Small brewery and malting laboratories judge malt by mashing ground samples through a fixed temperature programme. Most still tend a few beakers by hand, and the results vary with the operator. A young laboratory-equipment firm wants to place its first machines with such laboratories within the year.

The product is an automatic mashing bath: a heated water bath that carries twelve beakers through the programme together and stirs them all alike. It fills, heats, holds and cools unattended, then calls the operator. It also warms water for additions in twelve glass tubes of 28 mm diameter. Samples go in and out by hand, often wet, and everything that touches mash or bath water must be easy to clean. The operator must be able to read and command it without reaching over hot water. It must never heat dry, even if its electronics fail, and must not restart by itself after a power cut.

| Need | Target or limit |
|---|---|
| Samples | 12, up to 450 g each |
| Stirring | 115 rpm; each mash resists with 0.05 N m |
| Supply and heating | 230 V, 3 kW, CEE 7/7 plug, 16 A |
| Temperature | ambient to 92 °C, held within 0.1 K |
| Heating rate, fully loaded | 1.5 K/min |
| Cooling, 70 to 25 °C, tap at 15 °C | within 15 min |
| Bench space for the bath itself, fittings included, hoses apart | 700 wide, 550 deep, 650 mm high |
| Dry mass, lifted by two people | 42 kg at most |
| Water | up to 6 bar; 13 mm supply and drain hoses, 25 mm overflow hose |
| Rough use | 200 N leaned on the top; 50 N tug on a hose |
| Standards | EN 61010-1, EN 1717, IP20 |
| Volume | 60 a year |

## Design

**What the brief comes down to**

Twelve charges weigh 5.4 kg. With about 14 litres of water round them and the steel, the bath stores some 87 kJ/K. Heating at 1.5 K/min takes 87 × 1.5 / 60 = 2.2 kW, which leaves 0.8 kW of the 3 kW for losses. The mechanical loads are a hand on the top, a tugged hose and a jammed stirrer.

**1. Two rows of six beakers**

A beaker for 450 g with room to stir is 76 mm across the body and 89 mm at the rim, so I set a 95 mm pitch. One row of twelve would be over 1,100 mm long. A ring of twelve would be 456 mm across the rims; the 146 mm of water fittings behind it would make 602 mm. Two rows, 96 mm apart, fit a cabinet 598 × 341 mm.

**2. Stir from above with one motor**

Magnets under the tank would have to pull across 64 mm, from its underside to the beakers. Twelve motors would need twelve speed controls over steam. One geared motor keeps all beakers alike.

The bath water needs stirring too, so three agitators stand amid groups of four beakers. Their axes lie 67.5 mm from those of the stirrers. That is the centre distance of 36 and 54 teeth at module 1.5: 1.5 × 90 / 2. Each agitator spindle therefore carries a brass pinion that meshes with four acetal wheels. Two idler pinions pass the drive to the outer groups, and all stirrers turn the same way.

**3. Torque, and what happens in a jam**

- A T5 belt over 20 and 40 teeth, then the gears, reduce 3:1. The motor runs at 345 rpm and the stirrers at 115.
- The work at the motor is 12 × 0.05 / 3 + 3 × 0.05 / 2 = 0.275 N m, taking the agitators at 0.05 N m each. Five meshes to the furthest stirrer raise it to perhaps 0.32.
- The motor is rated 0.8 N m at 420 rpm. Its driver limits it to 0.45 N m, so a jammed stirrer gets 1.35 N m at most.
- On a wheel's 40.5 mm pitch radius that is 33 N, or about 6 MPa in a 9 mm wide acetal tooth. The encoder reports the stall.

Each of the 17 spindles runs in two sealed stainless 688 bearings. Two 6 mm aluminium plates, 21 mm apart, hold them. In steel the plates would weigh about 11 kg instead of 4, and could take the machine past 42 kg.

**4. Stirrers that come off with one hand**

Each 6 mm rod hangs by a pin in a brass sleeve, and the sleeve hangs on the spindle's pin by a bayonet. The weight keeps it shut. Lifted 2.5 mm and turned, the sleeve drops down the rod. Its fits let the blade swing about 3 mm; the blade clears the beaker wall by 6.3 mm.

**5. Keep the water where it belongs**

The tank is 1 mm stainless steel and hangs by its flanges. Two 1.5 kW heaters lie under a perforated false floor. The beakers hang in silicone rings in the deck, because an empty one displaces 4 N of water but weighs only 2 N. An empty tube hole would let steam out, so each has a silicone stopper, tethered by a strap that buttons into the deck.

A 4 l/min regulator limits the inlet. At that flow the water stands 7 mm above the overflow's mouth, at 252 mm, and the tank's edge is at 262.5 mm. The column behind the bath holds the electrics, so only welded pipe passes through it; every screwed pipe joint seals outside the rear panel.

**6. Heat that stops by itself**

The lower float rests 12 mm above the heater sheaths, and its contact lies in the safety relay's coil circuit. A manual-reset cut-out has its bulb tied to both heaters. It is set at 150 °C, above the 110 °C estimated for a sheath under water. It guards against dry heating; the probe and run latch limit the water. Only the start key sets the latch, and it is off at power-up.

**7. Controls beside the bath**

Keys on the hood would put the hand over steam. A desk console, 244 × 178 mm, stands at the end of one twelve-core cable instead.

**8. A head that overhangs**

The hood leaves 220 mm above the deck. A 200 N hand near its front edge acts 200 mm ahead of the column: 40 N m. The rear head screws lie 52 mm behind the column's front edge, so each takes 40,000 / (2 × 52) = 385 N, plus some 80 N from the head's weight. Steel bars under the column's thin top flanges take that pull. At its foot the column leans on the deck's rear edge for help. That help is gone while the deck is off, and the foot's rear screws then pull as hard as the head's. So bars of the same size back the foot, both on its flanges and under the base, which is just as thin.

**Making sixty a year**

- Cabinet, column, tank, deck, plates: laser-cut, then folded or bored; no dies. Long flanges stop short of crossing bends.
- Column cover: turret-punched, for its louvres.
- Beakers: spun from sheet, seamless to clean.
- Grip rings, stoppers: pressed in silicone; 720 of each a year carry two simple moulds.
- Spindles, sleeves, pillars, posts: turned. Gears: hobbed.
- Hood: three aluminium pieces, welded and coated.
- Console case: printed in nylon.
- Bought: motor, belt, pulleys, bearings, heaters, sensors, valves, power supply, relays, display.

**Cables and hoses**

Mains enters by a gland, fuse, two-pole switch and filter. Each plug on the power board is of its own kind, so leads can't be swapped. Supply and drain hoses push onto tails at the rear, the overflow hose onto its pipe. Three hose clips come in the box, two for 12 to 22 mm and one for 25 to 40 mm, and all three must be fitted: 6 bar alone pushes a 13 mm hose off with 80 N.

**Assembly and service**

1. Screw the shell to the base; hang the finished tank in it.
2. Slide the column in over the pipes; fit electrics, rear panel, pipe brace and valves.
3. Tie the cut-out's bulb to the heaters; add false floor, agitators, gasket, deck, beakers and stirrers.
4. Build the gearbox on the bench. Two dowels guide the upper plate before it meets the bearings.
5. Lower the head onto two locating pins, screw it down and couple the stirrers.
6. Wire up, close hood, cover and hatch, plug in the console, then test earth, insulation, latch and dry guard.

The hatch gives access to the heater nuts. Four screws free the deck.

**Check against the brief**

| Target | Verdict |
|---|---|
| 12 samples of 450 g | Met: about 540 ml per beaker |
| 115 rpm at 0.05 N m | Met by calculation, about 0.32 of 0.45 N m, if the 34 sealed bearings drag little: the rest allows each 0.13 / (24/3 + 10/2) = 0.01 N m, which must be measured |
| 230 V, 3 kW, 16 A | Met: 3.1 kW in all, 13.5 A |
| 92 °C, within 0.1 K | To be tested; the probe must be calibrated |
| 1.5 K/min | To be tested; 2.2 kW before losses |
| Cooling in 15 min | To be tested; about 9 min if the heat passes the beakers freely |
| 700 × 550 × 650 mm | Met: 608 with the console cable, 493 with fittings, 566 with the signal lamp |
| 42 kg | To be weighed; estimate 33 to 37 kg |
| 6 bar and hose sizes | Met once the hose clips are on: valves rated 10 bar |
| 28 mm tubes | Met by calculation: they fit the twelve 30 mm holes with 1 mm of play, and the outer two, which stand closest to a beaker's rim, clear it by √(21² + 57²) − 14 − 44.5 = 2.2 mm. With the row 2 mm further back it would be 0.4 mm, and they could strike it |
| 200 N on top | To be tested: the head's screws hold (465 N on an M5's 14.2 mm² is 33 MPa, and even A2-50 stainless yields only at 210), and bars back the 1.5 mm flanges at the column's foot and the base under them, but the sag is unknown |
| 50 N on a hose | To be tested: 20 to 50 MPa in the inlet pipe. Held sideways by its stay alone, it would put up to 117 N on the tank's 1 mm floor; the brace on the rear panel, 83 mm behind the stay, leaves about 30 N once it bears on the pipe. It has 0.2 mm of play all round, so the test must show how soon it does |
| No dry heating, no self-restart | To be tested |
| Unattended run, then a call | To be tested: floats, inlet valve and beacon are drawn, but the control software is not part of the model |
| Easy to clean | Not shown: beakers and stirrers come out by hand, but the false floor comes out, and the tank can be wiped, only with the deck off. A trial with dried mash must settle whether the deck needs a quicker release than four screws |
| EN 61010-1, IP20 | To be tested; over water at 92 °C the bare steel deck will probably exceed the 65 °C allowed for touchable metal, and then needs a hot-surface mark or a guard |
| EN 1717 | Missed: a double check valve is fitted, but the inlet ends under water that spilt mash can foul. The supply must enter through an air gap above the highest water level; its place has to be worked out, and it may slow the cooling |
| 60 a year | Met: no piece needs costly tooling |

**Weak spots I accept or must settle**

- An uncoupled stirrer clears its spindle by only 5 mm. It must be leaned forward to come out, and the rear row needs the front row emptied first.
- The deck's 17 mm edge meets a gap of about 17 mm over the dropped agitators, so it must be tipped out. Both moves need a trial.
- A full 450 ml charge stands some 13 mm above the bath water, so its top layer relies on stirring.
- One jam stops all twelve samples.
- A cautious estimate puts the motor driver chip above its 150 °C limit at full current. It needs a heat sink, whose size has to be worked out from the chip's loss and the warmth in the column, and must be measured with it before release.

Two changes are still missing from the model that follows, the supply's air gap and the driver chip's heat sink, and I won't release it until both are in.

design.py (build123d, millimetres) builds the pieces and their assembly, and ends with product, the parts list, where each made piece names the folder of its shop programs. Its other words: bodies: what moves as one, the first standing still; joins: how the copies of a body hold; joints: a tree, each at 0 in the pose drawn; after: joints that move first; holds_by: the pair that keeps a setting, or hand, or load; stops: copies that meet at the end of a range; couples: gears, screws, belts and cables; cables: drawn only; order: each copy with the way it comes from, and how far; show: about six seconds of the product at work; beside: lies by the product; carries: the load of its use; yearly: how many are made in a year; spec: the ratings, loads, sizes and flows of such a product; turn: leaves its place by turning; drives: what moves each axis. Part 1 of 3:

FILE: design.py
"""Automatic mashing bath: twelve stirred beakers in a 3 kW water bath, with a desk console."""

import math
from itertools import pairwise

from build123d import *


SIDES = (-1, 1)
ON, UNDER = (Align.CENTER, Align.CENTER, Align.MIN), (Align.CENTER, Align.CENTER, Align.MAX)
UP, DOWN, FRONT, BACK, LEFT, RIGHT = (0, 0, 1), (0, 0, -1), (0, -1, 0), (0, 1, 0), (-1, 0, 0), (1, 0, 0)
PITCHES = {3: 0.5, 4: 0.7, 5: 0.8, 6: 1, 8: 1.25}
CLEAR = {3: 3.4, 4: 4.5, 5: 5.5, 6: 6.6, 8: 9}
CLINCH = {4: (5.4, 7.9, 2), 6: (8.7, 11, 4)}  # self-clinching nuts: hole, body, height
STANDOFF = {3: (4.2, 10), 4: (7.1, 12)}  # self-clinching standoffs: hole, length
BEND_R = 1.5  # inside radius on the brake
RELIEF = 1  # flanges end so far short of a crossing bend
EDGE_BREAK, RIM_BREAK = 0.3, 0.2  # chamfers on the cut edges that a hand meets: of the panels, of a beaker's rim

# Stations
PITCH = 95
ROW_Y, ROW_GAP = 115, 96
MID_Y = ROW_Y + ROW_GAP / 2
STATIONS = [((k - 2.5) * PITCH, ROW_Y + row * ROW_GAP) for row in (0, 1) for k in range(6)]
AGITATORS = [(2 * k * PITCH, MID_Y) for k in (-1, 0, 1)]
IDLERS = [(s * PITCH, MID_Y + ROW_GAP) for s in SIDES]
AXES = STATIONS + AGITATORS + IDLERS

# Cabinet
CAB_W, CAB_D = 598, 341
FOOT_D, FOOT_H, FOOT_STUD = 25, 10, 18
BASE_T, SHELL_T = 1.5, 1.2
SHELL_Z = FOOT_H + BASE_T
SHELL_LIP, SHELL_SILL = 15, 28  # top and bottom flange
FEET = [(s * 283, y) for s in SIDES for y in (45, 310)]
BASE_SCREWS = [(-150, 16), (150, 16), (-283, 178), (283, 178)]
HATCH, HATCH_SIZE, HATCH_LAP = (75, 150), (300, 190), 15  # in the base, under the heaters' nuts
HATCH_SCREWS = [(HATCH[0] + s * (HATCH_SIZE[0] + HATCH_LAP) / 2, HATCH[1] + t * (HATCH_SIZE[1] + HATCH_LAP) / 2) for s in SIDES for t in SIDES]
BASE_DRAINS, DRAIN_D = [(-190, 200), (-190, 310), (190, 310)], 6  # let a leak out
BASE_EARTH, SHELL_EARTH, HATCH_EARTH = (-128, 225), (-283, 240), (-30, 200)
LAMP_X, LAMP_Z = 267, (89, 48)
LAMP_D, LAMP_BEZEL, LAMP_LENS, LAMP_BARREL = 19, 24, 21, 16

# Deck
DECK_Z, DECK_T, DECK_EDGE, DECK_PLAY = 268, 1.5, 17, 0.5
DECK_LAP = DECK_T + DECK_PLAY
DECK_SEAM = 0.3  # gap between the turned-down edges at each corner
DECK_SCREWS = [(s * 290, y) for s in SIDES for y in (59, 237)]
DECK_TIES = [(s * 236, DECK_Z - 10.5) for s in SIDES]  # x, z of the shoulder screws in the column, over which the deck hooks
TIE_SHOULDER, TIE_HEAD, TIE_THREAD = (7, 2), (10, 2), 6  # diameter and length
LIP_W, LIP_T, LIP_PRESS = 9, 1.5, 0.4  # rubber lip between deck and column
SEAT_D, ROD_HOLE = 80, 14  # an agitator's sleeve passes its hole
TUBE_D, TUBE_Y, TUBE_PITCH = 30, 58, 47  # holes for the sparge water tubes, clear of the beakers' rims
TUBES = [((k - 5.5) * TUBE_PITCH, TUBE_Y) for k in range(12)]
STOPPER_D, TETHER, STRAP_HOLE = 32, 20, 4  # TETHER: a stopper's strap is buttoned in so far beside and ahead of its hole
STRAPS = [(x + TETHER, y - TETHER) for x, y in TUBES]
GASKET_T, GASKET_GAP, GASKET_LAND, SPACER_D = 6, 4, 7, 8  # spacers on the deck's screws set the gap

# Tank and its fittings
TANK_T, TANK_W, TANK_FRONT, TANK_REAR, TANK_R, TANK_LIP = 1, 562, 37, 259, 6, 12
TANK_Z = 90  # inside of the floor
TANK_TOP = DECK_Z - DECK_T - GASKET_GAP
TANK_EAR = 15  # flange of the ends, by which it hangs
SHELL_H = TANK_TOP - TANK_T - SHELL_Z
WATER_Z = 245
LAG_T, LAG_Z, LAG_H = 15, 104, 140
GRID_Z, GRID_W, GRID_D, GRID_EDGE, GRID_HOLE, GRID_PITCH = 119, 558, 219, 15, 14, (38, 32)  # false floor
HEATERS = [(145, 110), (175, MID_Y)]  # their inner legs lie side by side
HEATER_REACH, HEATER_LEGS, HEATER_TUBE, HEATER_RISE, HEATER_M = 375, 40, 8.5, 19, 14
HEATER_GLANDS = [(x, y + s * HEATER_LEGS / 2) for x, y in HEATERS for s in SIDES]
PROBE, FLOAT, CAPILLARY = (-PITCH / 2, MID_Y), (PITCH, MID_Y), (120, 205)
BULB_D, BULB_L, BULB_X, BULB_TIES, CAPILLARY_D = 6, 90, 100, (20, 70), 1.5  # the cut-out's bulb is tied onto both inner legs, as their dry-fire guard
BULB_Y, LEG_OFFSET = (HEATERS[0][1] + HEATERS[1][1]) / 2, (HEATERS[1][1] - HEATERS[0][1] - HEATER_LEGS) / 2
BULB_RISE = math.sqrt(((HEATER_TUBE + BULB_D) / 2) ** 2 - LEG_OFFSET**2)
SENSOR_M, PROBE_L, FLOAT_STEM, FLOAT_TRAVEL = 10, 90, 160, 8
FLOAT_D, FLOAT_RESTS = 28, (120, 34)  # up the stem: the upper float calls for water, the lower one guards the heaters
SEAL_T, SEAL_GAP = 2, 1.6
TANK_EARTH = (50, 130)
PIPE_D, OVERFLOW_D, PIPE_WALL, PIPE_BEND, PIPE_Z, PIPE_HOLE = 16, 25, 1.5, 2, 34, 29  # PIPE_BEND: radius, in diameters
DRAIN_X, INLET_X, OVERFLOW_X = -225, -160, -PITCH
INLET_TOP = TANK_Z + 5
STAY_T, STAY_MARGIN = 1.5, 18
BRACE_PLAY, BRACE_SCREWS = 0.4, [((a + b) / 2, PIPE_Z) for a, b in pairwise((DRAIN_X, INLET_X, OVERFLOW_X))]  # x, z in the rear panel
G38, G38_PITCH, G38_CORE = 16.662, 1.337, 15.25  # G3/8, ISO 228
SOCKET_D, SOCKET_L, SOCKET_SEAT, SOCKET_THREAD = 24, 26, 6, 12
FITTING_AF, BONDED_OD, BONDED_ID, BONDED_T = 22, 23.8, 17.28, 2  # G3/8 threads seal on their faces, by bonded seals
SOLENOID_L, BALL_VALVE_L, BALL_AT, CHECK_VALVE_L, UNION_L, VALVE_MALE = 41, 34, 12.5, 36, 24, 9

# Beakers
BEAKER_D, BEAKER_H, BEAKER_T, BEAKER_R = 76, 125, 0.8, 8
BEAKER_NECK, BEAKER_RIM, BEAKER_PROUD = 83, 89, 10
BEAKER_Z = DECK_Z + BEAKER_PROUD - BEAKER_H
RING_D, RING_FLANGE, RING_DEPTH, RING_PLAY, RING_BEAD = 85, 1.5, 5, 1, 1.2  # grip ring against floating
RIBS, RIB_W, RIB_H, RIB_GRIP = 6, 3, 2, 0.2

# Column
COL_W, COL_Y, COL_T, COL_R = 532, 276, 1.5, 8
COL_TOP = 490
COL_H = COL_TOP - SHELL_Z
COL_RETURN, COL_FLANGE, COL_LIP = 20, 24, 11
COL_SCREWS = [(s * 253, y) for s in SIDES for y in (296, 328)]
NUT_BAR = (19.5, 46, 5)  # backs a flange right up to its bend, at the column's top and foot
HEAD_PINS = [(x, (front + back) / 2) for (x, front), (_, back) in (COL_SCREWS[:2], COL_SCREWS[2:])]  # hold the nut bars, and locate the head
HEAD_PIN_D, HEAD_PIN_L, HEAD_PIN_THREAD, HEAD_PIN_SLOT = 8, 10, 7, 3
COVER_W, PANEL_TOP, PANEL_R, FOLD_W, FOLD_D = 526, 106, 2, 482, 15  # rear covers and their folded edges
PANEL_SCREWS = [(s * 255, z) for s in SIDES for z in (30, 92)]
COVER_SCREWS = [(s * 255, z) for s in SIDES for z in (125, 295, 465)]
LOUVRE_L, LOUVRE_W, LOUVRE_H, LOUVRE_PITCH = 60, 10, 5, (70, 16)  # they open downward
LOUVRES = [((170, 150), (2, 3)), ((0, 440), (5, 3))]  # middle, columns and rows; the lower ones lie on the 24 V side
VENTS = [(x + p.position.X, z + p.position.Y) for (x, z), counts in LOUVRES for p in GridLocations(*LOUVRE_PITCH, *counts)]
GROMMETS, GROMMET_D = [(-55, 55), (150, 55), (-20, 35)], 20  # x, z: heater wires, signal wires, capillary
COL_EARTH, PANEL_EARTH, COVER_EARTH = (113, 85), (133, 84), (150, 185)
PORT_Z, GLAND_X, FUSE_X, SWITCH_X, LINK_X = 60, -20, 35, 95, 215
SWITCH_CUT, FUSE_M, GLAND_M, LINK_M = (28.5, 22), 15, 20, 20
CUTOUT, CUTOUT_SIZE, CUTOUT_TABS = (-128, 72), (44, 36, 30), 18  # x, z of its reset button
VALVE_GLAND, VALVE_GLAND_M = (-192, 70), 12
SPOUT_Y, OVERFLOW_Y = CAB_D + 4, CAB_D + 36  # the pipes end outside the rear panel, so that no screwed joint lies in the column
UNION_Y = SPOUT_Y + BONDED_T
VALVE_Y = UNION_Y + UNION_L
CHECK_Y = VALVE_Y + SOLENOID_L + BONDED_T
DRAIN_TAIL, INLET_TAIL = VALVE_Y + BALL_VALVE_L + BONDED_T, CHECK_Y + CHECK_VALVE_L + BONDED_T
DRAIN_PIPE, INLET_PIPE = ((PIPE_D, top, SPOUT_Y - SOCKET_L + SOCKET_SEAT) for top in (TANK_Z, INLET_TOP))  # diameter, top, rear end
OVERFLOW_PIPE = (OVERFLOW_D, WATER_Z, OVERFLOW_Y)

# Electrics in the column; places are x, z
CHASSIS_W, CHASSIS_H, CHASSIS_T, CHASSIS_Z = 450, 190, 3, 112
CHASSIS_Y = COL_Y + STANDOFF[4][1] + CHASSIS_T  # its face toward the rear
CHASSIS_SCREWS = [(s * 215, z) for s in SIDES for z in (130, 238)]
PSU, SSR, RELAY, FILTER, STRIP, EARTH = (0, 230), (-108, 248), (-183, 225), (-120, 148), (-25, 132), (55, 128)
PSU_SCREWS = [(PSU[0] + s * 38.5, PSU[1] + t * 52.5) for s in SIDES for t in SIDES]
SSR_HOLES, RELAY_HOLES, FILTER_HOLES, STRIP_HOLES, SINK_BASE = 47.6, 60, 60, 11.5, 4
EARTH_WAYS, EARTH_PITCH, EARTH_HOLES = 9, 8, 84
CAN_H, RELAY_TABS, FILTER_TABS = 25, (17, 18), (38, 24)
SSR_SCREWS = [(SSR[0], SSR[1] + s * SSR_HOLES / 2) for s in SIDES]
FLANGE_SCREWS = [(RELAY[0], RELAY[1] + s * RELAY_HOLES / 2) for s in SIDES] + [(x + s * holes / 2, z) for (x, z), holes in ((FILTER, FILTER_HOLES), (EARTH, EARTH_HOLES)) for s in SIDES]
STRIP_SCREWS = [(STRIP[0] + s * STRIP_HOLES / 2, STRIP[1]) for s in SIDES]
BOARD_T, BOARD_R, BOARD_HOLE = 1.6, 2, 3.2
POWER, POWER_SIZE = (135, 235), (130, 84)
POWER_HOLES = [(s * 60, t * 37) for s in SIDES for t in SIDES] + [(0, 0)]
POWER_POSTS = [(POWER[0] - x, POWER[1] + y) for x, y in POWER_HOLES]
POWER_PLUGS = {"supply": (46, -34), "valve": (32, -34), "float": (19, -34), "probe": (5, -34), "lamps": (-11, -34), "link": (-37, -34),
               "motor": (46, 34), "relay": (31, 34), "ssr": (18, 34), "beacon": (5, 34), "encoder": (-20, 34)}
LINK_LINES = ("+5V", "GND", "SDA", "SCL", "MOTOR", "HEAT", "VALVE", "BEACON", "RUN", "TACHO", "LEVEL", "GND")

# Hood
HOOD_W, HOOD_FRONT, HOOD_REAR, HOOD_R, HOOD_REAR_R, HOOD_T, HOOD_EDGE = 570, 56, 345, 35, 2, 2, 1.5
HOOD_Z, HOOD_H = 488, 61
HOOD_ROOF = HOOD_Z + HOOD_H - HOOD_T
POSTS, POST_D = [(s * 251, 188) for s in SIDES], 20
RESTS = [(s * x, y) for x, y in ((190, 111), (70, 290)) for s in SIDES]  # posts on which the hood only lies
BEACON, BEACON_D, BEACON_FLANGE, BEACON_H, BEACON_M = (-213, 280), 41, 49, 17, 22

# Gearbox in the hood
PLATE_T, PLATE_PLAY, PLATE_GAP = 6, 2, 21
PLATE_TOP = COL_TOP + PLATE_T
UPPER_Z = PLATE_TOP + PLATE_GAP
UPPER_W, UPPER_MARGIN = 556, 16
PILLARS = [(s * x, y) for x, y in ((268, MID_Y), (PITCH, MID_Y), (44, 322)) for s in SIDES]
PILLAR_D, PILLAR_PLAY, PILLAR_SEAT, PILLAR_THREAD, LEAD_IN = 12, 0.4, 2, 11, 0.6
DOWELS, DOWEL_D, DOWEL_L, DOWEL_SLIP = [(s * 271, 149) for s in SIDES], 6, 40, 6.05  # they guide the bearing plate from 8 above the bearings
DOWEL_SLOT = 1.5  # the second one stands in a slot of the bearing plate
PILLAR_L, POST_L = PLATE_GAP + 2 * PILLAR_SEAT, HOOD_ROOF - UPPER_Z - PLATE_T
BEARING_BORE, BEARING_OD, BEARING_W, BEARING_WINDOW, END_PLAY = 8, 16, 5, 13.5, 0.3  # 688-2RS
HOOD_WIRE, HOOD_WIRE_D = (-200, 312), 12
MODULE, WHEEL_TEETH, PINION_TEETH, BACKLASH = 1.5, 54, 36, 0.12
GEAR_Z, GEAR_FACE, GEAR_BORE, HUB_D, HUB_L = 2, 9, 10, 26, 8  # GEAR_Z: above the drive plate
SCREW_Z = GEAR_FACE + HUB_L / 2
COLLAR_D, FLAT_DEPTH, FLAT_L, CENTRE_D = 13, 0.5, 6, 1.3
BELT_PITCH, BELT_TEETH, BELT_W, PULLEY_TEETH = 5, 90, 10, (40, 20)  # T5 x 450
PULLEY_Z, PULLEY_HUB, PULLEY_FACE = UPPER_Z + PLATE_T + 1, 6, 15
PULLEY_L, BELT_Z = PULLEY_HUB + PULLEY_FACE, PULLEY_Z + PULLEY_HUB + PULLEY_FACE / 2
BIG_R, SMALL_R = (n * BELT_PITCH / math.tau for n in PULLEY_TEETH)
BELT_RUNS = BELT_TEETH * BELT_PITCH - math.pi * (BIG_R + SMALL_R)
BELT_C = (BELT_RUNS + math.sqrt(BELT_RUNS**2 - 8 * (BIG_R - SMALL_R) ** 2)) / 4
BELT_SLANT = math.asin((BIG_R - SMALL_R) / BELT_C)
MOTOR, MOTOR_SLOT = (0, MID_Y + BELT_C), 5
MOTOR_D, MOTOR_L, MOTOR_BOSS, MOTOR_PCD, MOTOR_FLAT = 42, 122.5, 25, 32, 3
MOTOR_HOLES = [(s * MOTOR_PCD / math.sqrt(8), t * MOTOR_PCD / math.sqrt(8)) for s in SIDES for t in SIDES]
MOTOR_PLATE, MOTOR_PLATE_T, MOTOR_WINDOW = (70, 42), 4, MOTOR_D + 2
MOTOR_CLAMPS = [(s * 28, t * 12) for s in SIDES for t in SIDES]  # clear of pulley and belt, so that a key reaches them
MOTOR_Z = UPPER_Z + PLATE_T  # its plate lies on the bearing plate, so that the shaft fills the pulley
STIR_RPM = 115
MOTOR_RPM = STIR_RPM * WHEEL_TEETH / PINION_TEETH * PULLEY_TEETH[0] / PULLEY_TEETH[1]
MOTOR_LIMIT = 0.45  # N m at the driver's limit of 1.8 A
SLINGER_D, SLINGER_T = 20, 1.5

# Stirrers and their quick couplings
ROD_D, ROD_TOP = 6, 443
SLEEVE_D, SLEEVE_L, SLEEVE_Z = 12, 38, 423
SLEEVE_BORE, SLEEVE_SOCKET, SLEEVE_DEPTH, SLEEVE_MOUTH, SLEEVE_DROP = 6.1, 8, 17, 0.8, 16
TAIL_D, TAIL_Z, TAIL_CONE = 7.95, 446, 1.5  # the spindle's lower end
PIN_D, PIN_L, PIN_Z, ROD_PIN_Z, SLOT_W = 2, 12, 456, 432, 2.4  # one pin through the spindle and one through the rod
BAYONET_LIFT, BAYONET_TURN, BAYONET_ENTRY = 2.5, 75, 3.3  # the entry begins so far beside the seat's middle
BLADE_L, BLADE_W, BLADE_T, BLADE_FLAP, BLADE_PITCH, BLADE_ROOT = 54, 12, 1.5, 11, 45, 7
BLADE_Z = 1.5  # above the rod's end
STIRRER_Z, AGITATOR_Z = BEAKER_Z + BEAKER_T + 4.2, GRID_Z + 16
STIRRER_L, AGITATOR_L = ROD_TOP - STIRRER_Z, ROD_TOP - AGITATOR_Z

# Console
CON_W, CON_D, CON_FRONT, CON_SLOPE, CON_WALL, CON_ROOF, CON_EDGE = 244, 178, 50, 14, 3, 4, 3
CON_AT, CON_TURN = (386, -157), -33
CON_Z, CON_FLOOR, CON_BROW = 3, 2, 8  # CON_BROW: radius of the front upper edge
CHEEK_RIM, CHEEK_DEPTH, CHEEK_RIB = 6, 1.5, (16, 2.5)  # sunk panel in each side; its rib's middle and width
FACE_SIZE, FACE_Y, FACE_R, FACE_DEPTH, OVERLAY_T = (218, 148), 87, 4, 1.5, 0.5
WINDOW, WINDOW_SIZE, WINDOW_T, WINDOW_LAP = (-34, 107), (96, 58), 1.5, 3
KEY_HUB, KEY_STEP, KEY_D, KEY_H, KEY_TALL, KEY_TRAVEL, KEY_PLAY = (58, 108), (21, 25), 13, 14, 18, 0.3, 0.6
KEYS = [(KEY_HUB[0] + u * KEY_STEP[0], KEY_HUB[1] + v * KEY_STEP[1]) for u, v in ((0, 1), (0, -1), (-1, 0), (1, 0))] + [(38, 41), KEY_HUB, (77, 41)]
KEY_PEG, KEY_PEGS = 2, 9  # holes for the switches' pegs
LCD_SIZE, LCD_HOLES, LCD_FRONT, LCD_DEPTH = (116, 80), (110, 74), 7.6, 12
LCD_POSTS = [(WINDOW[0] + s * LCD_HOLES[0] / 2, WINDOW[1] + t * LCD_HOLES[1] / 2) for s in SIDES for t in SIDES]
LOGIC, LOGIC_SIZE, LOGIC_DEPTH = (68, 88), (84, 128), 12  # console board
LOGIC_HOLES = [(-10, -47), (-27, 56), (12, 56), (-27, -12), (12, -12)]
LOGIC_POSTS = [(LOGIC[0] + x, LOGIC[1] + y) for x, y in LOGIC_HOLES]
LOGIC_PLUGS = {"link": (35, -30), "display": (35, 30)}
BUZZER, SOUND_SLOT = (26, 2), (36, 3)  # under the console board, and the slots below it in the floor
CON_SCREWS = [(s * 113, y) for s in SIDES for y in (9, CON_D - 9)]
CON_FEET = [(s * 100, y) for s in SIDES for y in (22, CON_D - 22)]
CON_GLAND, CON_GLAND_M, GLAND_PAD = (92, 19.5), 16, 26  # y, z in the left wall
BOSS_D, PILOT_D, PILOT_L = 7, 2.35, 9
SLOPE = Plane.XY.offset(CON_FRONT).rotated((CON_SLOPE, 0, 0))
PLUG_AT = (-40, 560, 19.75)


def folded(path, t, radius=BEND_R):
    """Section of a bent sheet whose metal lies left of the path. radius: inside, one for all bends or one for each."""
    near = [Vector(p) for p in path]
    ways = [(b - a).normalized() for a, b in pairwise(near)]
    lefts = [Vector(-w.Y, w.X) for w in ways]
    far = [p + (m + n) * (t / (1 + m.dot(n))) for p, m, n in zip(near, [lefts[0], *lefts], [*lefts, lefts[-1]])]
    radii = radius if isinstance(radius, list) else [radius] * (len(ways) - 1)
    outer = [a.cross(b).Z > 0 for a, b in pairwise(ways)]
    with BuildSketch() as section:
        with BuildLine():
            FilletPolyline(*near, radius=[r + t * o for r, o in zip(radii, outer)])
            FilletPolyline(*far, radius=[r + t * (not o) for r, o in zip(radii, outer)])
            Line(near[0], far[0])
            Line(near[-1], far[-1])
        make_face()
    return section.sketch


def circles(d, places, plane=Plane.XY):
    with BuildSketch(plane) as pattern:
        with Locations(*places):
            Circle(d / 2)
    return pattern.sketch


def outline(points):
    """Half section (radius, z) of a turned piece."""
    with BuildSketch(Plane.XZ) as half:
        with BuildLine():
            Polyline(*points, close=True)
        make_face()
    return half.sketch


def turned(*points):
    with BuildPart() as part:
        revolve(outline(points))
    return part.part


def hexagon(flats, z=0):
    with BuildSketch(Plane.XY.offset(z)) as shape:
        RegularPolygon(flats / 2, 6, major_radius=False)
    return shape.sketch


def wall(y):
    """The upright plane at y, with sketch coordinates x, z; it faces the front."""
    return Plane.XZ.offset(-y)


# ---------------------------------------------------------------- cabinet


def make_base():
    with BuildPart() as base:
        with BuildSketch():
            with Locations((0, (CAB_D + 1) / 2)):
                RectangleRounded(CAB_W - 4, CAB_D - 3, 3)
            with Locations(HATCH):
                RectangleRounded(*HATCH_SIZE, 8, mode=Mode.SUBTRACT)
        extrude(amount=BASE_T)
        for d, places in ((CLEAR[6], FEET), (CLEAR[4], BASE_SCREWS), (CLEAR[5], COL_SCREWS), (CLINCH[4][0], HATCH_SCREWS), (DRAIN_D, BASE_DRAINS), (4, [BASE_EARTH])):
            extrude(circles(d, places), BASE_T, mode=Mode.SUBTRACT)
    return base.part


def make_hatch():
    with BuildPart() as hatch:
        with BuildSketch():
            with Locations(HATCH):
                RectangleRounded(*[size + 2 * HATCH_LAP for size in HATCH_SIZE], 6)
        extrude(amount=SHELL_T)
        for d, places in ((CLEAR[5], HATCH_SCREWS), (4, [HATCH_EARTH])):
            extrude(circles(d, places), SHELL_T, mode=Mode.SUBTRACT)
    return hatch.part


def make_shell():
    x, bend, back = CAB_W / 2, BEND_R + SHELL_T, COL_W / 2 + 1
    end = bend + RELIEF
    with BuildPart() as shell:
        extrude(Plane.XY.offset(bend) * folded([(-back, CAB_D), (-x, CAB_D), (-x, 0), (x, 0), (x, CAB_D), (back, CAB_D)], SHELL_T), SHELL_H - 2 * bend, UP)
        extrude(Plane.YZ * folded([(SHELL_LIP, SHELL_H), (0, SHELL_H), (0, 0), (SHELL_SILL, 0)], SHELL_T), x - end, both=True)
        side = folded([(SHELL_LIP - x, SHELL_H), (-x, SHELL_H), (-x, 0), (SHELL_SILL - x, 0)], SHELL_T)
        flanged = extrude(wall(end) * side, CAB_D - 2 * end, BACK)
        mirror(flanged, Plane.YZ)
        with BuildSketch(Plane.XY, Plane.XY.offset(SHELL_H - SHELL_T)):  # mitres between the flanges
            with Locations(*[Location((s * (x - bend - 20), bend + 20), -s * 45) for s in SIDES]):
                Rectangle(56, 1.2)
        extrude(amount=SHELL_T, mode=Mode.SUBTRACT)
        for d, places in ((CLINCH[6][0], FEET), (CLINCH[4][0], BASE_SCREWS), (4, [SHELL_EARTH])):
            extrude(circles(d, places), SHELL_T, mode=Mode.SUBTRACT)
        extrude(circles(CLINCH[4][0], DECK_SCREWS, Plane.XY.offset(SHELL_H)), -SHELL_T, mode=Mode.SUBTRACT)
        extrude(circles(LAMP_D + 0.2, [(LAMP_X, z - SHELL_Z) for z in LAMP_Z], wall(0)), -SHELL_T, mode=Mode.SUBTRACT)
    return shell.part


def make_column():
    x, bend, corner = COL_W / 2, BEND_R + COL_T, COL_R + COL_T
    low = lambda places: [(u, z - SHELL_Z) for u, z in places]
    with BuildPart() as column:
        plan = [(COL_RETURN - x, CAB_D), (-x, CAB_D), (-x, COL_Y), (x, COL_Y), (x, CAB_D), (x - COL_RETURN, CAB_D)]
        extrude(Plane.XY.offset(bend) * folded(plan, COL_T, [BEND_R, COL_R, COL_R, BEND_R]), COL_H - 2 * bend, UP)
        extrude(Plane.YZ * folded([(COL_Y + COL_LIP, COL_H), (COL_Y, COL_H), (COL_Y, 0), (COL_Y + COL_LIP, 0)], COL_T), x - corner - 2 * RELIEF, both=True)
        side = folded([(COL_FLANGE - x, COL_H), (-x, COL_H), (-x, 0), (COL_FLANGE - x, 0)], COL_T)
        start = COL_Y + COL_LIP + RELIEF
        flanged = extrude(wall(start) * side, CAB_D - bend - RELIEF - start, BACK)
        mirror(flanged, Plane.YZ)
        extrude(circles(CLEAR[5], COL_SCREWS), COL_T, mode=Mode.SUBTRACT)
        extrude(circles(CLEAR[5], COL_SCREWS + HEAD_PINS, Plane.XY.offset(COL_H)), -COL_T, mode=Mode.SUBTRACT)
        extrude(circles(CLINCH[4][0], low(PANEL_SCREWS + COVER_SCREWS), wall(CAB_D)), COL_T, mode=Mode.SUBTRACT)
        pipes = [(u, PIPE_Z) for u in (DRAIN_X, INLET_X, OVERFLOW_X)]
        for d, places in ((PIPE_HOLE, pipes), (GROMMET_D, GROMMETS), (STANDOFF[4][0], CHASSIS_SCREWS), (CLINCH[4][0], DECK_TIES), (4, [COL_EARTH])):
            extrude(circles(d, low(places), wall(COL_Y)), -COL_T, mode=Mode.SUBTRACT)
    return column.part


def make_nut_bar():
    with BuildPart() as bar:
        with BuildSketch():
            RectangleRounded(*NUT_BAR[:2], 2)
        extrude(amount=NUT_BAR[2])
        with GridLocations(0, math.dist(COL_SCREWS[0], HEAD_PINS[0]), 1, 3):  # M5
            Hole(2.5)
    return bar.part


def make_foot_bar():
    """Backs the base under the column's foot."""
    with BuildPart() as bar:
        with BuildSketch():
            RectangleRounded(*NUT_BAR[:2], 2)
        extrude(amount=NUT_BAR[2])
        with GridLocations(0, math.dist(*COL_SCREWS[:2]), 1, 2):
            Hole(CLEAR[5] / 2)
    return bar.part


def make_rear_panel():
    """Both long edges are folded inward, against the pull of the cord."""
    low, high, bend, edge = SHELL_Z + 0.5, PANEL_TOP - 0.5, BEND_R + SHELL_T, SHELL_T - FOLD_D
    with BuildPart() as panel:
        extrude(Plane.YZ * folded([(edge, low), (SHELL_T, low), (SHELL_T, high), (edge, high)], SHELL_T), FOLD_W / 2, both=True)
        with BuildSketch(wall(0)):
            with Locations((0, (low + high) / 2)):
                RectangleRounded(COVER_W, high - low - 2 * bend, PANEL_R)
        extrude(amount=-SHELL_T)
        with BuildSketch(wall(0)):
            with Locations((SWITCH_X, PORT_Z)):
                Rectangle(*SWITCH_CUT)
            for size, at in ((GLAND_M, (GLAND_X, PORT_Z)), (FUSE_M, (FUSE_X, PORT_Z)), (LINK_M, (LINK_X, PORT_Z)), (SENSOR_M, CUTOUT), (VALVE_GLAND_M, VALVE_GLAND)):
                with Locations(at):
                    Circle(size / 2 + 0.1)
            with Locations(*[(x, PIPE_Z) for x in (DRAIN_X, INLET_X, OVERFLOW_X)]):
                Circle(PIPE_HOLE / 2)
            with Locations(*BRACE_SCREWS):
                Circle(CLINCH[4][0] / 2)
            with Locations(PANEL_EARTH):
                Circle(2)
            with Locations(*PANEL_SCREWS):
                Circle(CLEAR[5] / 2)
        extrude(amount=-SHELL_T, mode=Mode.SUBTRACT)
    return panel.part


def louvre():
    """The room under a louvre that stands on y = 0 and opens toward -z."""
    with BuildPart() as hood:
        with BuildSketch(Plane.YZ):
            Polygon((0, -LOUVRE_W / 2), (LOUVRE_H, -LOUVRE_W / 2), (0, LOUVRE_W / 2), align=None)
        extrude(amount=LOUVRE_L / 2, both=True)
        with BuildSketch():
            Trapezoid(LOUVRE_L, LOUVRE_H, 45, align=(Align.CENTER, Align.MIN))
        extrude(amount=LOUVRE_W, both=True, mode=Mode.INTERSECT)
    return hood.part


def make_column_cover():
    low, high, hood = PANEL_TOP + 0.5, HOOD_Z - 0.5, louvre()
    with BuildPart() as cover:
        extrude(Plane.YZ * folded([(SHELL_T - FOLD_D, low), (SHELL_T, low), (SHELL_T, high)], SHELL_T), FOLD_W / 2, both=True)
        with Locations((0, 0, high)):
            Box(COVER_W, SHELL_T, high - low - BEND_R - SHELL_T, align=(Align.CENTER, Align.MIN, Align.MAX))
        for d, places in ((CLEAR[5], COVER_SCREWS), (4, [COVER_EARTH])):
            extrude(circles(d, places, wall(0)), -SHELL_T, mode=Mode.SUBTRACT)
        for y, mode in ((SHELL_T, Mode.ADD), (0, Mode.SUBTRACT)):
            with Locations(*[(x, y, z) for x, z in VENTS]):
                add(hood, mode=mode)
    return cover.part


def make_chassis():
    with BuildPart() as chassis:
        with BuildSketch(wall(0)):
            with Locations((0, CHASSIS_Z + CHASSIS_H / 2)):
                RectangleRounded(CHASSIS_W, CHASSIS_H, 4)
        extrude(amount=CHASSIS_T)
        for d, places in ((CLEAR[5], CHASSIS_SCREWS), (CLEAR[3], PSU_SCREWS), (STANDOFF[3][0], POWER_POSTS), (CLINCH[4][0], SSR_SCREWS + FLANGE_SCREWS), (3, STRIP_SCREWS)):
            extrude(circles(d, places, wall(0)), CHASSIS_T, mode=Mode.SUBTRACT)
    return chassis.part


# ---------------------------------------------------------------- bath


def make_trough():
    depth, t = TANK_TOP - TANK_Z, TANK_T
    with BuildPart() as trough:
        path = [(TANK_FRONT - TANK_LIP, depth - t), (TANK_FRONT, depth - t), (TANK_FRONT, -t), (TANK_REAR, -t), (TANK_REAR, depth - t), (TANK_REAR + TANK_LIP, depth - t)]
        extrude(Plane.YZ * folded(path, t, [BEND_R, TANK_R, TANK_R, BEND_R]), TANK_W / 2, both=True)
        pipes = [(PIPE_D + 0.1, [(DRAIN_X, MID_Y), (INLET_X, MID_Y)]), (OVERFLOW_D + 0.1, [(OVERFLOW_X, MID_Y)])]
        for d, places in ((HEATER_M + 0.5, HEATER_GLANDS), (SENSOR_M + 0.5, [PROBE, FLOAT, CAPILLARY]), *pipes):
            extrude(circles(d, places), -t, mode=Mode.SUBTRACT)
    return trough.part


def make_tank_end():
    """Its inner face lies on x = 0, and the flange's top on z = 0."""
    middle = (TANK_FRONT + TANK_REAR) / 2
    with BuildPart() as end:
        path = [(TANK_EAR + TANK_T, 0), (0, 0), (0, TANK_Z - TANK_TOP - 4)]
        extrude(Plane.XZ * folded(path, TANK_T), (TANK_REAR - TANK_FRONT) / 2 + TANK_LIP, both=True)
        holes = [(x - TANK_W / 2, y - middle) for x, y in DECK_SCREWS if x > 0]
        extrude(circles(CLEAR[5], holes), -TANK_T, mode=Mode.SUBTRACT)
    return end.part


def pipe(d, top, end):
    """Falls from z = top to the bend, and runs back to y = end."""
    with BuildPart() as tube:
        with BuildLine() as path:
            FilletPolyline((0, 0, top - PIPE_Z), (0, 0, 0), (0, end - MID_Y, 0), radius=PIPE_BEND * d)
        with BuildSketch(Plane.XY.offset(top - PIPE_Z)):
            Circle(d / 2)
            Circle(d / 2 - PIPE_WALL, mode=Mode.SUBTRACT)
        sweep(path=path.line)
    return tube.part


def make_drain_pipe():
    return pipe(*DRAIN_PIPE)


def make_inlet_pipe():
    return pipe(*INLET_PIPE)


def make_overflow_pipe():
    """A hose of 25 goes on its end. The inlet's 4 l/min stand 7 above its mouth."""
    return pipe(*OVERFLOW_PIPE)


def make_pipe_stay():
    """Hangs from the tank's rear wall. With the brace, it keeps most of the spanner's and the hoses' forces off the floor."""
    with BuildPart() as stay:
        with BuildSketch(wall(0)):
            with Locations(((DRAIN_X + OVERFLOW_X) / 2, PIPE_Z - STAY_MARGIN)):
                RectangleRounded(OVERFLOW_X - DRAIN_X + 2 * STAY_MARGIN, LAG_Z - 1 - PIPE_Z + STAY_MARGIN, 3, align=(Align.CENTER, Align.MIN))
            for d, x in ((PIPE_D, DRAIN_X), (PIPE_D, INLET_X), (OVERFLOW_D, OVERFLOW_X)):
                with Locations((x, PIPE_Z)):
                    Circle(d / 2 + 0.05, mode=Mode.SUBTRACT)
        extrude(amount=-STAY_T)
    return stay.part


def make_pipe_brace():
    """Screwed on the rear panel, it holds the pipes sideways when a hose is tugged. Its wide screw holes let it settle on them."""
    with BuildPart() as brace:
        with BuildSketch(wall(0)):
            with Locations(((DRAIN_X + OVERFLOW_X) / 2, PIPE_Z)):
                RectangleRounded(OVERFLOW_X - DRAIN_X + 2 * STAY_MARGIN, 2 * STAY_MARGIN, 3)
        extrude(amount=-STAY_T)
        for d, places in ((SOCKET_D + BRACE_PLAY, [(DRAIN_X, PIPE_Z), (INLET_X, PIPE_Z)]), (OVERFLOW_D + BRACE_PLAY, [(OVERFLOW_X, PIPE_Z)]), (CLEAR[5], BRACE_SCREWS)):
            extrude(circles(d, places, wall(0)), -STAY_T, mode=Mode.SUBTRACT)
    return brace.part


def make_pipe_socket():
    """Female G3/8 from z = 0 down; the pipe is welded into the other end."""
    r, seat, bore = SOCKET_D / 2, PIPE_D / 2 + 0.05, G38_CORE / 2
    with BuildPart() as socket:
        revolve(outline([(G38 / 2, 0), (r - 0.5, 0), (r, -0.5), (r, 0.5 - SOCKET_L), (r - 0.5, -SOCKET_L), (seat, -SOCKET_L), (seat, SOCKET_SEAT - SOCKET_L),
                         (bore, SOCKET_SEAT - SOCKET_L), (bore, -SOCKET_THREAD), (G38 / 2, -SOCKET_THREAD)]))
    return socket.part


def make_false_floor():
    """Stands on its ends. The front row of holes guides the feet of the sparge water tubes."""
    x, y, drop = GRID_W / 2, GRID_D / 2, GRID_Z - TANK_Z
    local = lambda places: [(u, v - (TANK_FRONT + TANK_REAR) / 2) for u, v in places]
    passages = [(TUBE_D, local(TUBES)), (OVERFLOW_D + 4, local([(OVERFLOW_X, MID_Y)])), (FLOAT_D + 4, local([FLOAT])), (10, local([PROBE]))]
    grid = local([(p.position.X, p.position.Y + MID_Y) for p in GridLocations(*GRID_PITCH, 14, 5)])
    free = [p for p in grid if all(math.dist(p, q) > max(d, GRID_HOLE) / 2 + GRID_HOLE / 2 + 4 for d, places in passages for q in places)]
    with BuildPart() as floor:
        extrude(Plane.YZ * folded([(y, -GRID_EDGE), (y, 0), (-y, 0), (-y, -GRID_EDGE)], TANK_T), x - BEND_R - TANK_T - RELIEF, both=True)
        extrude(Plane.XZ * folded([(x, -drop), (x, 0), (-x, 0), (-x, -drop)], TANK_T), y - TANK_R, both=True)
        for d, places in [*passages, (GRID_HOLE, free)]:
            extrude(circles(d, places), -TANK_T, mode=Mode.SUBTRACT)
    return floor.part


def make_long_lagging():
    with BuildPart() as pad:
        Box(TANK_W - 10, LAG_H, LAG_T, align=ON)
    return pad.part


def make_end_lagging():
    with BuildPart() as pad:
        Box(TANK_REAR - TANK_FRONT, LAG_H, LAG_T, align=ON)
    return pad.part


def make_gasket():
    depth = TANK_REAR - TANK_FRONT
    with BuildPart() as gasket:
        with BuildSketch():
            with Locations((0, TANK_FRONT + depth / 2)):
                RectangleRounded(TANK_W + 2 * TANK_EAR, depth + 2 * TANK_LIP, 2)
                RectangleRounded(TANK_W + 4, depth + 2 * (TANK_LIP - GASKET_LAND), 2, mode=Mode.SUBTRACT)
            with Locations(*DECK_SCREWS):
                Circle(SPACER_D / 2, mode=Mode.SUBTRACT)
        extrude(amount=GASKET_T)
    return gasket.part


def make_deck():
    x, front, rear, bend = CAB_W / 2 + DECK_LAP, -DECK_LAP, CAB_D + DECK_LAP, BEND_R + DECK_T
    end, notch = bend + RELIEF, COL_W / 2 + DECK_PLAY
    with BuildPart() as deck:
        extrude(Plane.YZ * folded([(rear, -DECK_EDGE), (rear, 0), (front, 0), (front, -DECK_EDGE)], DECK_T), x - end, both=True)
        extrude(wall(front + end) * folded([(x, -DECK_EDGE), (x, 0), (-x, 0), (-x, -DECK_EDGE)], DECK_T), rear - front - 2 * end, BACK)
        for y in (front, rear - DECK_T):  # the edges run on to close the corners
            with Locations((0, y, -end)):
                Box(2 * x, DECK_T, DECK_EDGE - end, align=(Align.CENTER, Align.MIN, Align.MAX))
        with Locations(*[(s * (x - DECK_T / 2), (front + rear) / 2, -end) for s in SIDES]):
            Box(DECK_T, rear - front - 2 * (DECK_T + DECK_SEAM), DECK_EDGE - end, align=UNDER)
        with Locations((0, COL_Y - bend, 0)):  # notch for the column
            Box(2 * notch, 100, 2 * DECK_EDGE, align=(Align.CENTER, Align.MIN, Align.CENTER), mode=Mode.SUBTRACT)
        extrude(Plane.YZ * folded([(COL_Y, -DECK_EDGE), (COL_Y, 0), (COL_Y - 10, 0)], DECK_T), notch - 2 * RELIEF, both=True)
        with BuildSketch(wall(COL_Y)):  # open slots, which drop over the column's shoulder screws
            with Locations(*[(u, z - DECK_Z - DECK_EDGE / 2) for u, z in DECK_TIES]):
                SlotCenterToCenter(DECK_EDGE, TIE_SHOULDER[0] + DECK_PLAY, rotation=90)
        extrude(amount=DECK_T, mode=Mode.SUBTRACT)
        for d, places in ((SEAT_D, STATIONS), (TUBE_D, TUBES), (ROD_HOLE, AGITATORS), (STRAP_HOLE, STRAPS), (CLEAR[4] + 0.5, DECK_SCREWS)):
            extrude(circles(d, places), -DECK_T, mode=Mode.SUBTRACT)
    return deck.part


def make_splash_lip():
    """Stuck on the deck, it presses on the column and keeps spills out of the cabinet."""
    front, x, foot = COL_Y + LIP_PRESS, COL_W / 2 - LIP_PRESS, (Align.CENTER, Align.MIN)
    with BuildPart() as lip:
        with BuildSketch():
            with Locations((0, front - LIP_W)):
                RectangleRounded(2 * (x + LIP_W), CAB_D - 1 - front + LIP_W, 3, align=foot)
            with Locations((0, front)):
                RectangleRounded(2 * x, CAB_D - COL_Y + LIP_W, COL_R + COL_T - LIP_PRESS, align=foot, mode=Mode.SUBTRACT)
        extrude(amount=LIP_T)
    return lip.part


def beaker_section():
    """The wall, from the middle of the floor to the rim; the flare under the neck rests in the grip ring."""
    r, neck, flare = BEAKER_D / 2, BEAKER_NECK / 2, BEAKER_H - BEAKER_PROUD + RING_FLANGE - RING_PLAY
    inside = [(0, BEAKER_T), (r - BEAKER_T, BEAKER_T), (r - BEAKER_T, flare + 0.3), (neck - BEAKER_T, flare + 0.3 + neck - r), (neck - BEAKER_T, BEAKER_H), (BEAKER_RIM / 2, BEAKER_H)]
    return folded(inside[::-1], BEAKER_T, [2 * BEAKER_T, 2 * BEAKER_T, 2 * BEAKER_T, BEAKER_R])


def make_beaker():
    with BuildPart() as beaker:
        revolve(Plane.XZ * beaker_section())
    return beaker.part


def make_stopper():
    """Closes an empty tube hole. The button on its strap snaps into the deck, and lets it swing aside."""
    r, peg, reach = TUBE_D / 2, STRAP_HOLE / 2, TETHER * math.sqrt(2)
    with BuildPart() as stopper:
        revolve(outline([(0, 0), (r - 2.5, 0), (r - 2.5, -RING_DEPTH), (r - 0.5, -RING_DEPTH), (r + 0.5, -DECK_T - 1), (r + 0.5, -DECK_T), (r, -DECK_T), (r, 0),
                         (STOPPER_D / 2, 0), (STOPPER_D / 2, 1.5), (4, 1.5), (4, 9), (0, 9)]))
        Box(6, reach, 1.5, align=(Align.CENTER, Align.MAX, Align.MIN))
        with Locations((0, -reach)):
            add(turned((0, -DECK_T - 2), (peg, -DECK_T - 2), (peg + 1, -DECK_T - 1), (peg + 1, -DECK_T), (peg, -DECK_T), (peg, 0), (4, 0), (4, 1.5), (0, 1.5)))
    return stopper.part


def make_grip_ring():
    """Its bead snaps under the deck. Its ribs hold the beaker with some 5 N; an empty one floats up with 2."""
    bore, crest, r = BEAKER_D / 2 + RING_PLAY, BEAKER_D / 2 - RIB_GRIP, SEAT_D / 2
    ramp = bore - crest
    with BuildPart() as ring:
        revolve(outline([(bore, -RING_DEPTH), (r - 0.2, -RING_DEPTH), (r + RING_BEAD, -DECK_T - 1), (r + RING_BEAD, -DECK_T), (r, -DECK_T), (r, 0),
                         (RING_D / 2, 0), (RING_D / 2, RING_FLANGE), (bore, RING_FLANGE)]))
        low = RING_FLANGE - 2 * ramp - RIB_H
        rib = outline([(bore, RING_FLANGE), (crest, RING_FLANGE - ramp), (crest, low + ramp), (bore, low), (r - 0.5, low), (r - 0.5, RING_FLANGE)])
        rib = extrude(rib, RIB_W / 2, both=True, mode=Mode.PRIVATE)
        with PolarLocations(0, RIBS):
            add(rib)
    return ring.part


# ---------------------------------------------------------------- hood


def hood_plan(inset, rear):
    with BuildSketch() as plan:
        with Locations((0, HOOD_FRONT + inset)):
            Rectangle(HOOD_W - 2 * inset, rear - HOOD_FRONT - inset, align=(Align.CENTER, Align.MIN))
        fillet(plan.vertices().group_by(Axis.Y)[0], HOOD_R - inset)
        fillet(plan.vertices().group_by(Axis.Y)[-1], HOOD_REAR_R)
    return plan.sketch


def make_hood_top():
    with BuildPart() as top:
        extrude(hood_plan(0, HOOD_REAR), HOOD_T)
        fillet(top.edges().group_by(Axis.Z)[-1], HOOD_EDGE)
        extrude(circles(CLEAR[8], POSTS), HOOD_T, mode=Mode.SUBTRACT)
        extrude(circles(BEACON_M + 0.4, [BEACON]), HOOD_T, mode=Mode.SUBTRACT)
    return top.part


def make_hood_skirt():
    x = HOOD_W / 2
    with BuildPart() as skirt:
        extrude(folded([(-x, HOOD_REAR), (-x, HOOD_FRONT), (x, HOOD_FRONT), (x, HOOD_REAR)], HOOD_T, HOOD_R - HOOD_T), HOOD_H - HOOD_T, UP)
    return skirt.part


def make_hood_back():
    with BuildPart() as back:
        Box(HOOD_W - 2 * HOOD_T, HOOD_T, HOOD_H - HOOD_T, align=(Align.CENTER, Align.MAX, Align.MIN))
    return back.part


def make_hood_post():
    with BuildPart() as post:
        Cylinder(POST_D / 2, POST_L, align=ON)
        chamfer(post.edges().filter_by(GeomType.CIRCLE), 0.5)
        Hole(4)
    return post.part


def seats(d, dowels):
    """Diameter, depth and places of the pockets that both gearbox plates have on their inner face."""
    return [(BEARING_OD, BEARING_W, AXES), (PILLAR_D + PILLAR_PLAY, PILLAR_SEAT, PILLARS), (d, PLATE_T, dowels)]


def pocket(d, depth):
    return turned((0, 0), (d / 2 + LEAD_IN, 0), (d / 2, LEAD_IN), (d / 2, depth), (0, depth))


def make_drive_plate():
    with BuildPart() as plate:
        extrude(hood_plan(HOOD_T + PLATE_PLAY, CAB_D), PLATE_T)
        for d, depth, places in seats(DOWEL_D, DOWELS):
            with Locations(*[Location((*at, PLATE_T), (180, 0, 0)) for at in places]):
                add(pocket(d, depth), mode=Mode.SUBTRACT)
        for d, places in ((BEARING_WINDOW, AXES), (CLEAR[5], PILLARS), (CLEAR[6], COL_SCREWS), (HOOD_WIRE_D, [HOOD_WIRE])):
            extrude(circles(d, places), PLATE_T, mode=Mode.SUBTRACT)
        with BuildSketch():
            with Locations(MOTOR):  # the motor hangs through it
                SlotCenterToCenter(MOTOR_SLOT, MOTOR_WINDOW, rotation=90)
            with Locations(HEAD_PINS[0]):
                Circle(HEAD_PIN_D / 2 + 0.15)
            with Locations(HEAD_PINS[1]):
                SlotCenterToCenter(HEAD_PIN_SLOT, HEAD_PIN_D + 0.3)
        extrude(amount=PLATE_T, mode=Mode.SUBTRACT)
    return plate.part


def make_bearing_plate():
    front, waist, shoulder = ROW_Y - UPPER_MARGIN, ROW_Y + ROW_GAP + UPPER_MARGIN, IDLERS[0][1] + UPPER_MARGIN
    half = [(UPPER_W / 2, front), (UPPER_W / 2, waist), (PITCH + 2 * UPPER_MARGIN, waist), (PITCH + UPPER_MARGIN, shoulder), (PILLARS[-1][0] + 12, CAB_D - 2)]
    with BuildPart() as plate:
        with BuildSketch() as plan:
            Polygon(*half, *[(-x, y) for x, y in half[::-1]], align=None)
            fillet(plan.vertices(), 8)
            with Locations((MOTOR[0], MOTOR[1] + (MOTOR_WINDOW - MOTOR_SLOT) / 2)):  # for the motor, open to the rear
                SlotCenterToCenter(MOTOR_WINDOW, MOTOR_WINDOW, rotation=90, mode=Mode.SUBTRACT)
        extrude(amount=PLATE_T)
        for d, depth, places in seats(DOWEL_SLIP, DOWELS[:1]):
            with Locations(*places):
                add(pocket(d, depth), mode=Mode.SUBTRACT)
        with BuildSketch():
            with Locations(DOWELS[1]):
                SlotCenterToCenter(DOWEL_SLOT, DOWEL_SLIP)
        extrude(amount=PLATE_T, mode=Mode.SUBTRACT)
        chamfer(plate.edges(Select.LAST).group_by(Axis.Z)[0], LEAD_IN)
        for d, places in ((BEARING_WINDOW, AXES), (CLEAR[5], PILLARS), (CLEAR[8], POSTS + RESTS)):
            extrude(circles(d, places), PLATE_T, mode=Mode.SUBTRACT)
        extrude(Pos(MOTOR) * circles(4, MOTOR_CLAMPS), PLATE_T, mode=Mode.SUBTRACT)  # M4
    return plate.part


def make_motor_plate():
    with BuildPart() as plate:
        with BuildSketch():
            RectangleRounded(*MOTOR_PLATE, 3)
            with Locations(*MOTOR_CLAMPS):  # it slides in these slots to tension the belt
                SlotCenterToCenter(MOTOR_SLOT, CLEAR[4], rotation=90, mode=Mode.SUBTRACT)
        extrude(amount=MOTOR_PLATE_T)
        for d, places in ((MOTOR_BOSS + 0.2, [(0, 0)]), (CLEAR[4], MOTOR_HOLES)):
            extrude(circles(d, places), MOTOR_PLATE_T, mode=Mode.SUBTRACT)
    return plate.part


def make_pillar():
    with BuildPart() as pillar:
        Cylinder(PILLAR_D / 2, PILLAR_L, align=ON)
        chamfer(pillar.edges().filter_by(GeomType.CIRCLE), 0.5)
        Hole(2.1)
        with Locations((0, 0, 0), (0, 0, PILLAR_L - PILLAR_THREAD)):  # M5
            Cylinder(2.5, PILLAR_THREAD, align=ON, mode=Mode.SUBTRACT)
    return pillar.part


def spindle_steps(tail, top):
    """Diameter, lower and upper end of each step; z = 0 is the shoulder on the lower bearing."""
    shoulder, journal = PLATE_GAP - END_PLAY, BEARING_BORE + 0.009  # m5
    below = [(TAIL_D, TAIL_Z - PLATE_TOP, -9), (journal, -9, 0)] if tail else [(journal, -BEARING_W - 0.5, 0)]
    above = [(journal, shoulder, shoulder + BEARING_W + 0.5)] + [(BEARING_BORE - 0.02, shoulder + BEARING_W + 0.5, PULLEY_Z + PULLEY_L - 1 - PLATE_TOP)] * top
    return below + [(GEAR_BORE, 0, 0.5), (COLLAR_D, 0.5, GEAR_Z), (GEAR_BORE - 0.02, GEAR_Z, shoulder)] + above


def spindle_flats(top):
    """Distance from the axis, middle and length of the flats for the gear and the pulley."""
    return [(GEAR_BORE / 2 - FLAT_DEPTH, GEAR_Z + SCREW_Z, FLAT_L)] + [(BEARING_BORE / 2 - FLAT_DEPTH, PULLEY_Z + PULLEY_HUB / 2 - PLATE_TOP + 1, FLAT_L + 1)] * top


def spindle(tail, top):
    steps = spindle_steps(tail, top)
    with BuildPart() as shaft:
        for d, low, high in steps:
            with Locations((0, 0, low)):
                Cylinder(d / 2, high - low, align=ON)
        for end, size in ((0, TAIL_CONE if tail else 0.4), (-1, 0.4)):
            chamfer(shaft.edges().filter_by(GeomType.CIRCLE).group_by(Axis.Z)[end], size)
        if tail:
            with Locations(Location((0, 0, PIN_Z - PLATE_TOP), (0, 90, 0))):
                Hole(PIN_D / 2)
        for x, z, length in spindle_flats(top):
            with Locations((x, 0, z)):
                Box(10, 20, length, align=(Align.MIN, Align.CENTER, Align.CENTER), mode=Mode.SUBTRACT)
    return shaft.part


def make_spindle():
    return spindle(True, False)


def make_drive_spindle():
    return spindle(True, True)


def make_idler_spindle():
    return spindle(False, False)

def teeth(count):
    """Involute teeth of 20 degrees, the first on +x."""
    pitch, pressure = MODULE * count / 2, math.radians(20)
    base, root, tip = pitch * math.cos(pressure), pitch - 1.25 * MODULE, pitch + MODULE
    involute = lambda a: math.tan(a) - a
    half = lambda r: math.pi / (2 * count) - BACKLASH / (2 * pitch) + involute(pressure) - involute(math.acos(min(base / r, 1)))
    polar = lambda r, a: (r * math.cos(a), r * math.sin(a))
    edges = []
    for k in range(count):
        mid, step = k * math.tau / count, math.tau / count
        rise, fall = ([polar(r, mid + s * half(r) + s * (r == root) * 0.15 / root) for r in (root, pitch, tip)] for s in SIDES)
        edges += [Edge.make_three_point_arc(*rise), Edge.make_line(rise[2], fall[2]), Edge.make_three_point_arc(*fall[::-1]),
                  Edge.make_line(fall[0], polar(root, mid + step - half(root) - 0.15 / root))]
    return Face(Wire(edges))


def gear(count):
    with BuildPart() as wheel:
        extrude(teeth(count), GEAR_FACE, UP)
        Cylinder(HUB_D / 2, GEAR_FACE + HUB_L, align=ON)
        Hole(GEAR_BORE / 2)
        chamfer(wheel.edges().filter_by(GeomType.CIRCLE).group_by(Axis.Z)[-1] + wheel.edges().filter_by(GeomType.CIRCLE).group_by(Axis.Z)[0].sort_by_distance((0, 0, 0))[:1], 0.4)
        extrude(circles(4, [(0, SCREW_Z)], Plane.YZ), HUB_D, mode=Mode.SUBTRACT)  # M4 for the set screw
    return wheel.part


def make_wheel():
    return gear(WHEEL_TEETH)


def make_pinion():
    return gear(PINION_TEETH)


def make_slinger():
    with BuildPart() as slinger:
        Cylinder(SLINGER_D / 2, SLINGER_T, align=ON)
        Hole(BEARING_BORE / 2 - 0.2)
    return slinger.part


def make_sleeve():
    """Carries its rod, and hangs on the spindle's pin by a bayonet. Lifted and turned, it comes off the pin and drops down the rod."""
    r, bore, socket, step = SLEEVE_D / 2, SLEEVE_BORE / 2, SLEEVE_SOCKET / 2, SLEEVE_L - SLEEVE_DEPTH
    seat, corner = PIN_Z - SLEEVE_Z, (Align.MIN, Align.MIN)
    floor = seat - BAYONET_LIFT - PIN_D / 2
    with BuildPart() as sleeve:
        revolve(outline([(bore + 0.5, 0), (r - 0.5, 0), (r, 0.5), (r, SLEEVE_L - 0.5), (r - 0.5, SLEEVE_L), (socket + SLEEVE_MOUTH, SLEEVE_L), (socket, SLEEVE_L - SLEEVE_MOUTH),
                         (socket, step), (bore, step - 0.35), (bore, 0.5)]))
        with BuildSketch(Plane.YZ, Plane.YZ.rotated((0, 0, 180))):
            with Locations((0, ROD_PIN_Z + SLEEVE_DROP / 2 - SLEEVE_Z)):  # the rod's pin drives in this slot
                SlotOverall(SLEEVE_DROP + PIN_D, SLOT_W, rotation=90)
            with Locations((0, seat - BAYONET_LIFT / 2)):  # seat
                SlotOverall(BAYONET_LIFT + PIN_D, SLOT_W, rotation=90)
            with Locations((0, floor)):  # leg
                Rectangle(SLEEVE_D, SLOT_W, align=corner)
            with Locations((BAYONET_ENTRY, floor)):  # entry
                Rectangle(r, SLEEVE_L, align=corner)
        extrude(amount=SLEEVE_D, mode=Mode.SUBTRACT)
    return sleeve.part


def rod(length):
    with BuildPart() as bar:
        Cylinder(ROD_D / 2, length, align=ON)
        chamfer(bar.edges().group_by(Axis.Z)[-1], 0.5)
        with Locations(Location((0, 0, length - ROD_TOP + ROD_PIN_Z), (0, 90, 0))):
            Hole(PIN_D / 2)
    return bar.part


def make_stirrer_rod():
    return rod(STIRRER_L)


def make_agitator_rod():
    """Uncoupled, it drops onto the false floor, and the deck lifts off over it."""
    return rod(AGITATOR_L)


def make_blade():
    a, y = math.radians(BLADE_PITCH), BLADE_W / 2
    knee = y + (BEND_R + BLADE_T) * math.tan(a / 2)
    with BuildPart() as blade:
        Box(BLADE_L, BLADE_W, BLADE_T, align=ON)
        flap = folded([(0, 0), (knee, 0), (knee + BLADE_FLAP * math.cos(a), BLADE_FLAP * math.sin(a))], BLADE_T)
        for s in SIDES:
            extrude(Rot(Z=90 - 90 * s) * (Plane.YZ.offset(BLADE_ROOT) * flap), BLADE_L / 2 - BLADE_ROOT, (s, 0, 0))
        Hole(ROD_D / 2 + 0.05)
    return blade.part


# ---------------------------------------------------------------- console


def wedge(inset, roof, radius, brow):
    """The console's body, shrunk by inset at the sides and by roof at the top."""
    with BuildPart() as body:
        with Locations((0, CON_D / 2, CON_Z)):
            Box(CON_W - 2 * inset, CON_D - 2 * inset, 120, align=ON)
        split(bisect_by=SLOPE.offset(-roof), keep=Keep.BOTTOM)
        fillet(body.edges().filter_by(Axis.X).sort_by(Axis.Z)[-2], brow)
        sides = body.faces().filter_by(Axis.X).edges() + body.edges().filter_by(Axis.X).sort_by(Axis.Z)[-1:]
        fillet(sides.filter_by(lambda e: e.center().Z > CON_Z + 1), radius)
    return body.part


def cheek():
    """The sunk panel of a side wall, in y and z."""
    front, back, low = CHEEK_RIM, CON_D - CHEEK_RIM, CON_Z + CHEEK_RIM
    top = lambda y: CON_FRONT - CHEEK_RIM + y * math.tan(math.radians(CON_SLOPE))
    with BuildSketch(Plane.YZ) as panel:
        Polygon((front, low), (back, low), (back, top(back)), (front, top(front)), align=None)
        with Locations((0, CHEEK_RIB[0])):
            Rectangle(2 * CON_D, CHEEK_RIB[1], mode=Mode.SUBTRACT)
        fillet(panel.vertices(), 2)
    return panel.sketch
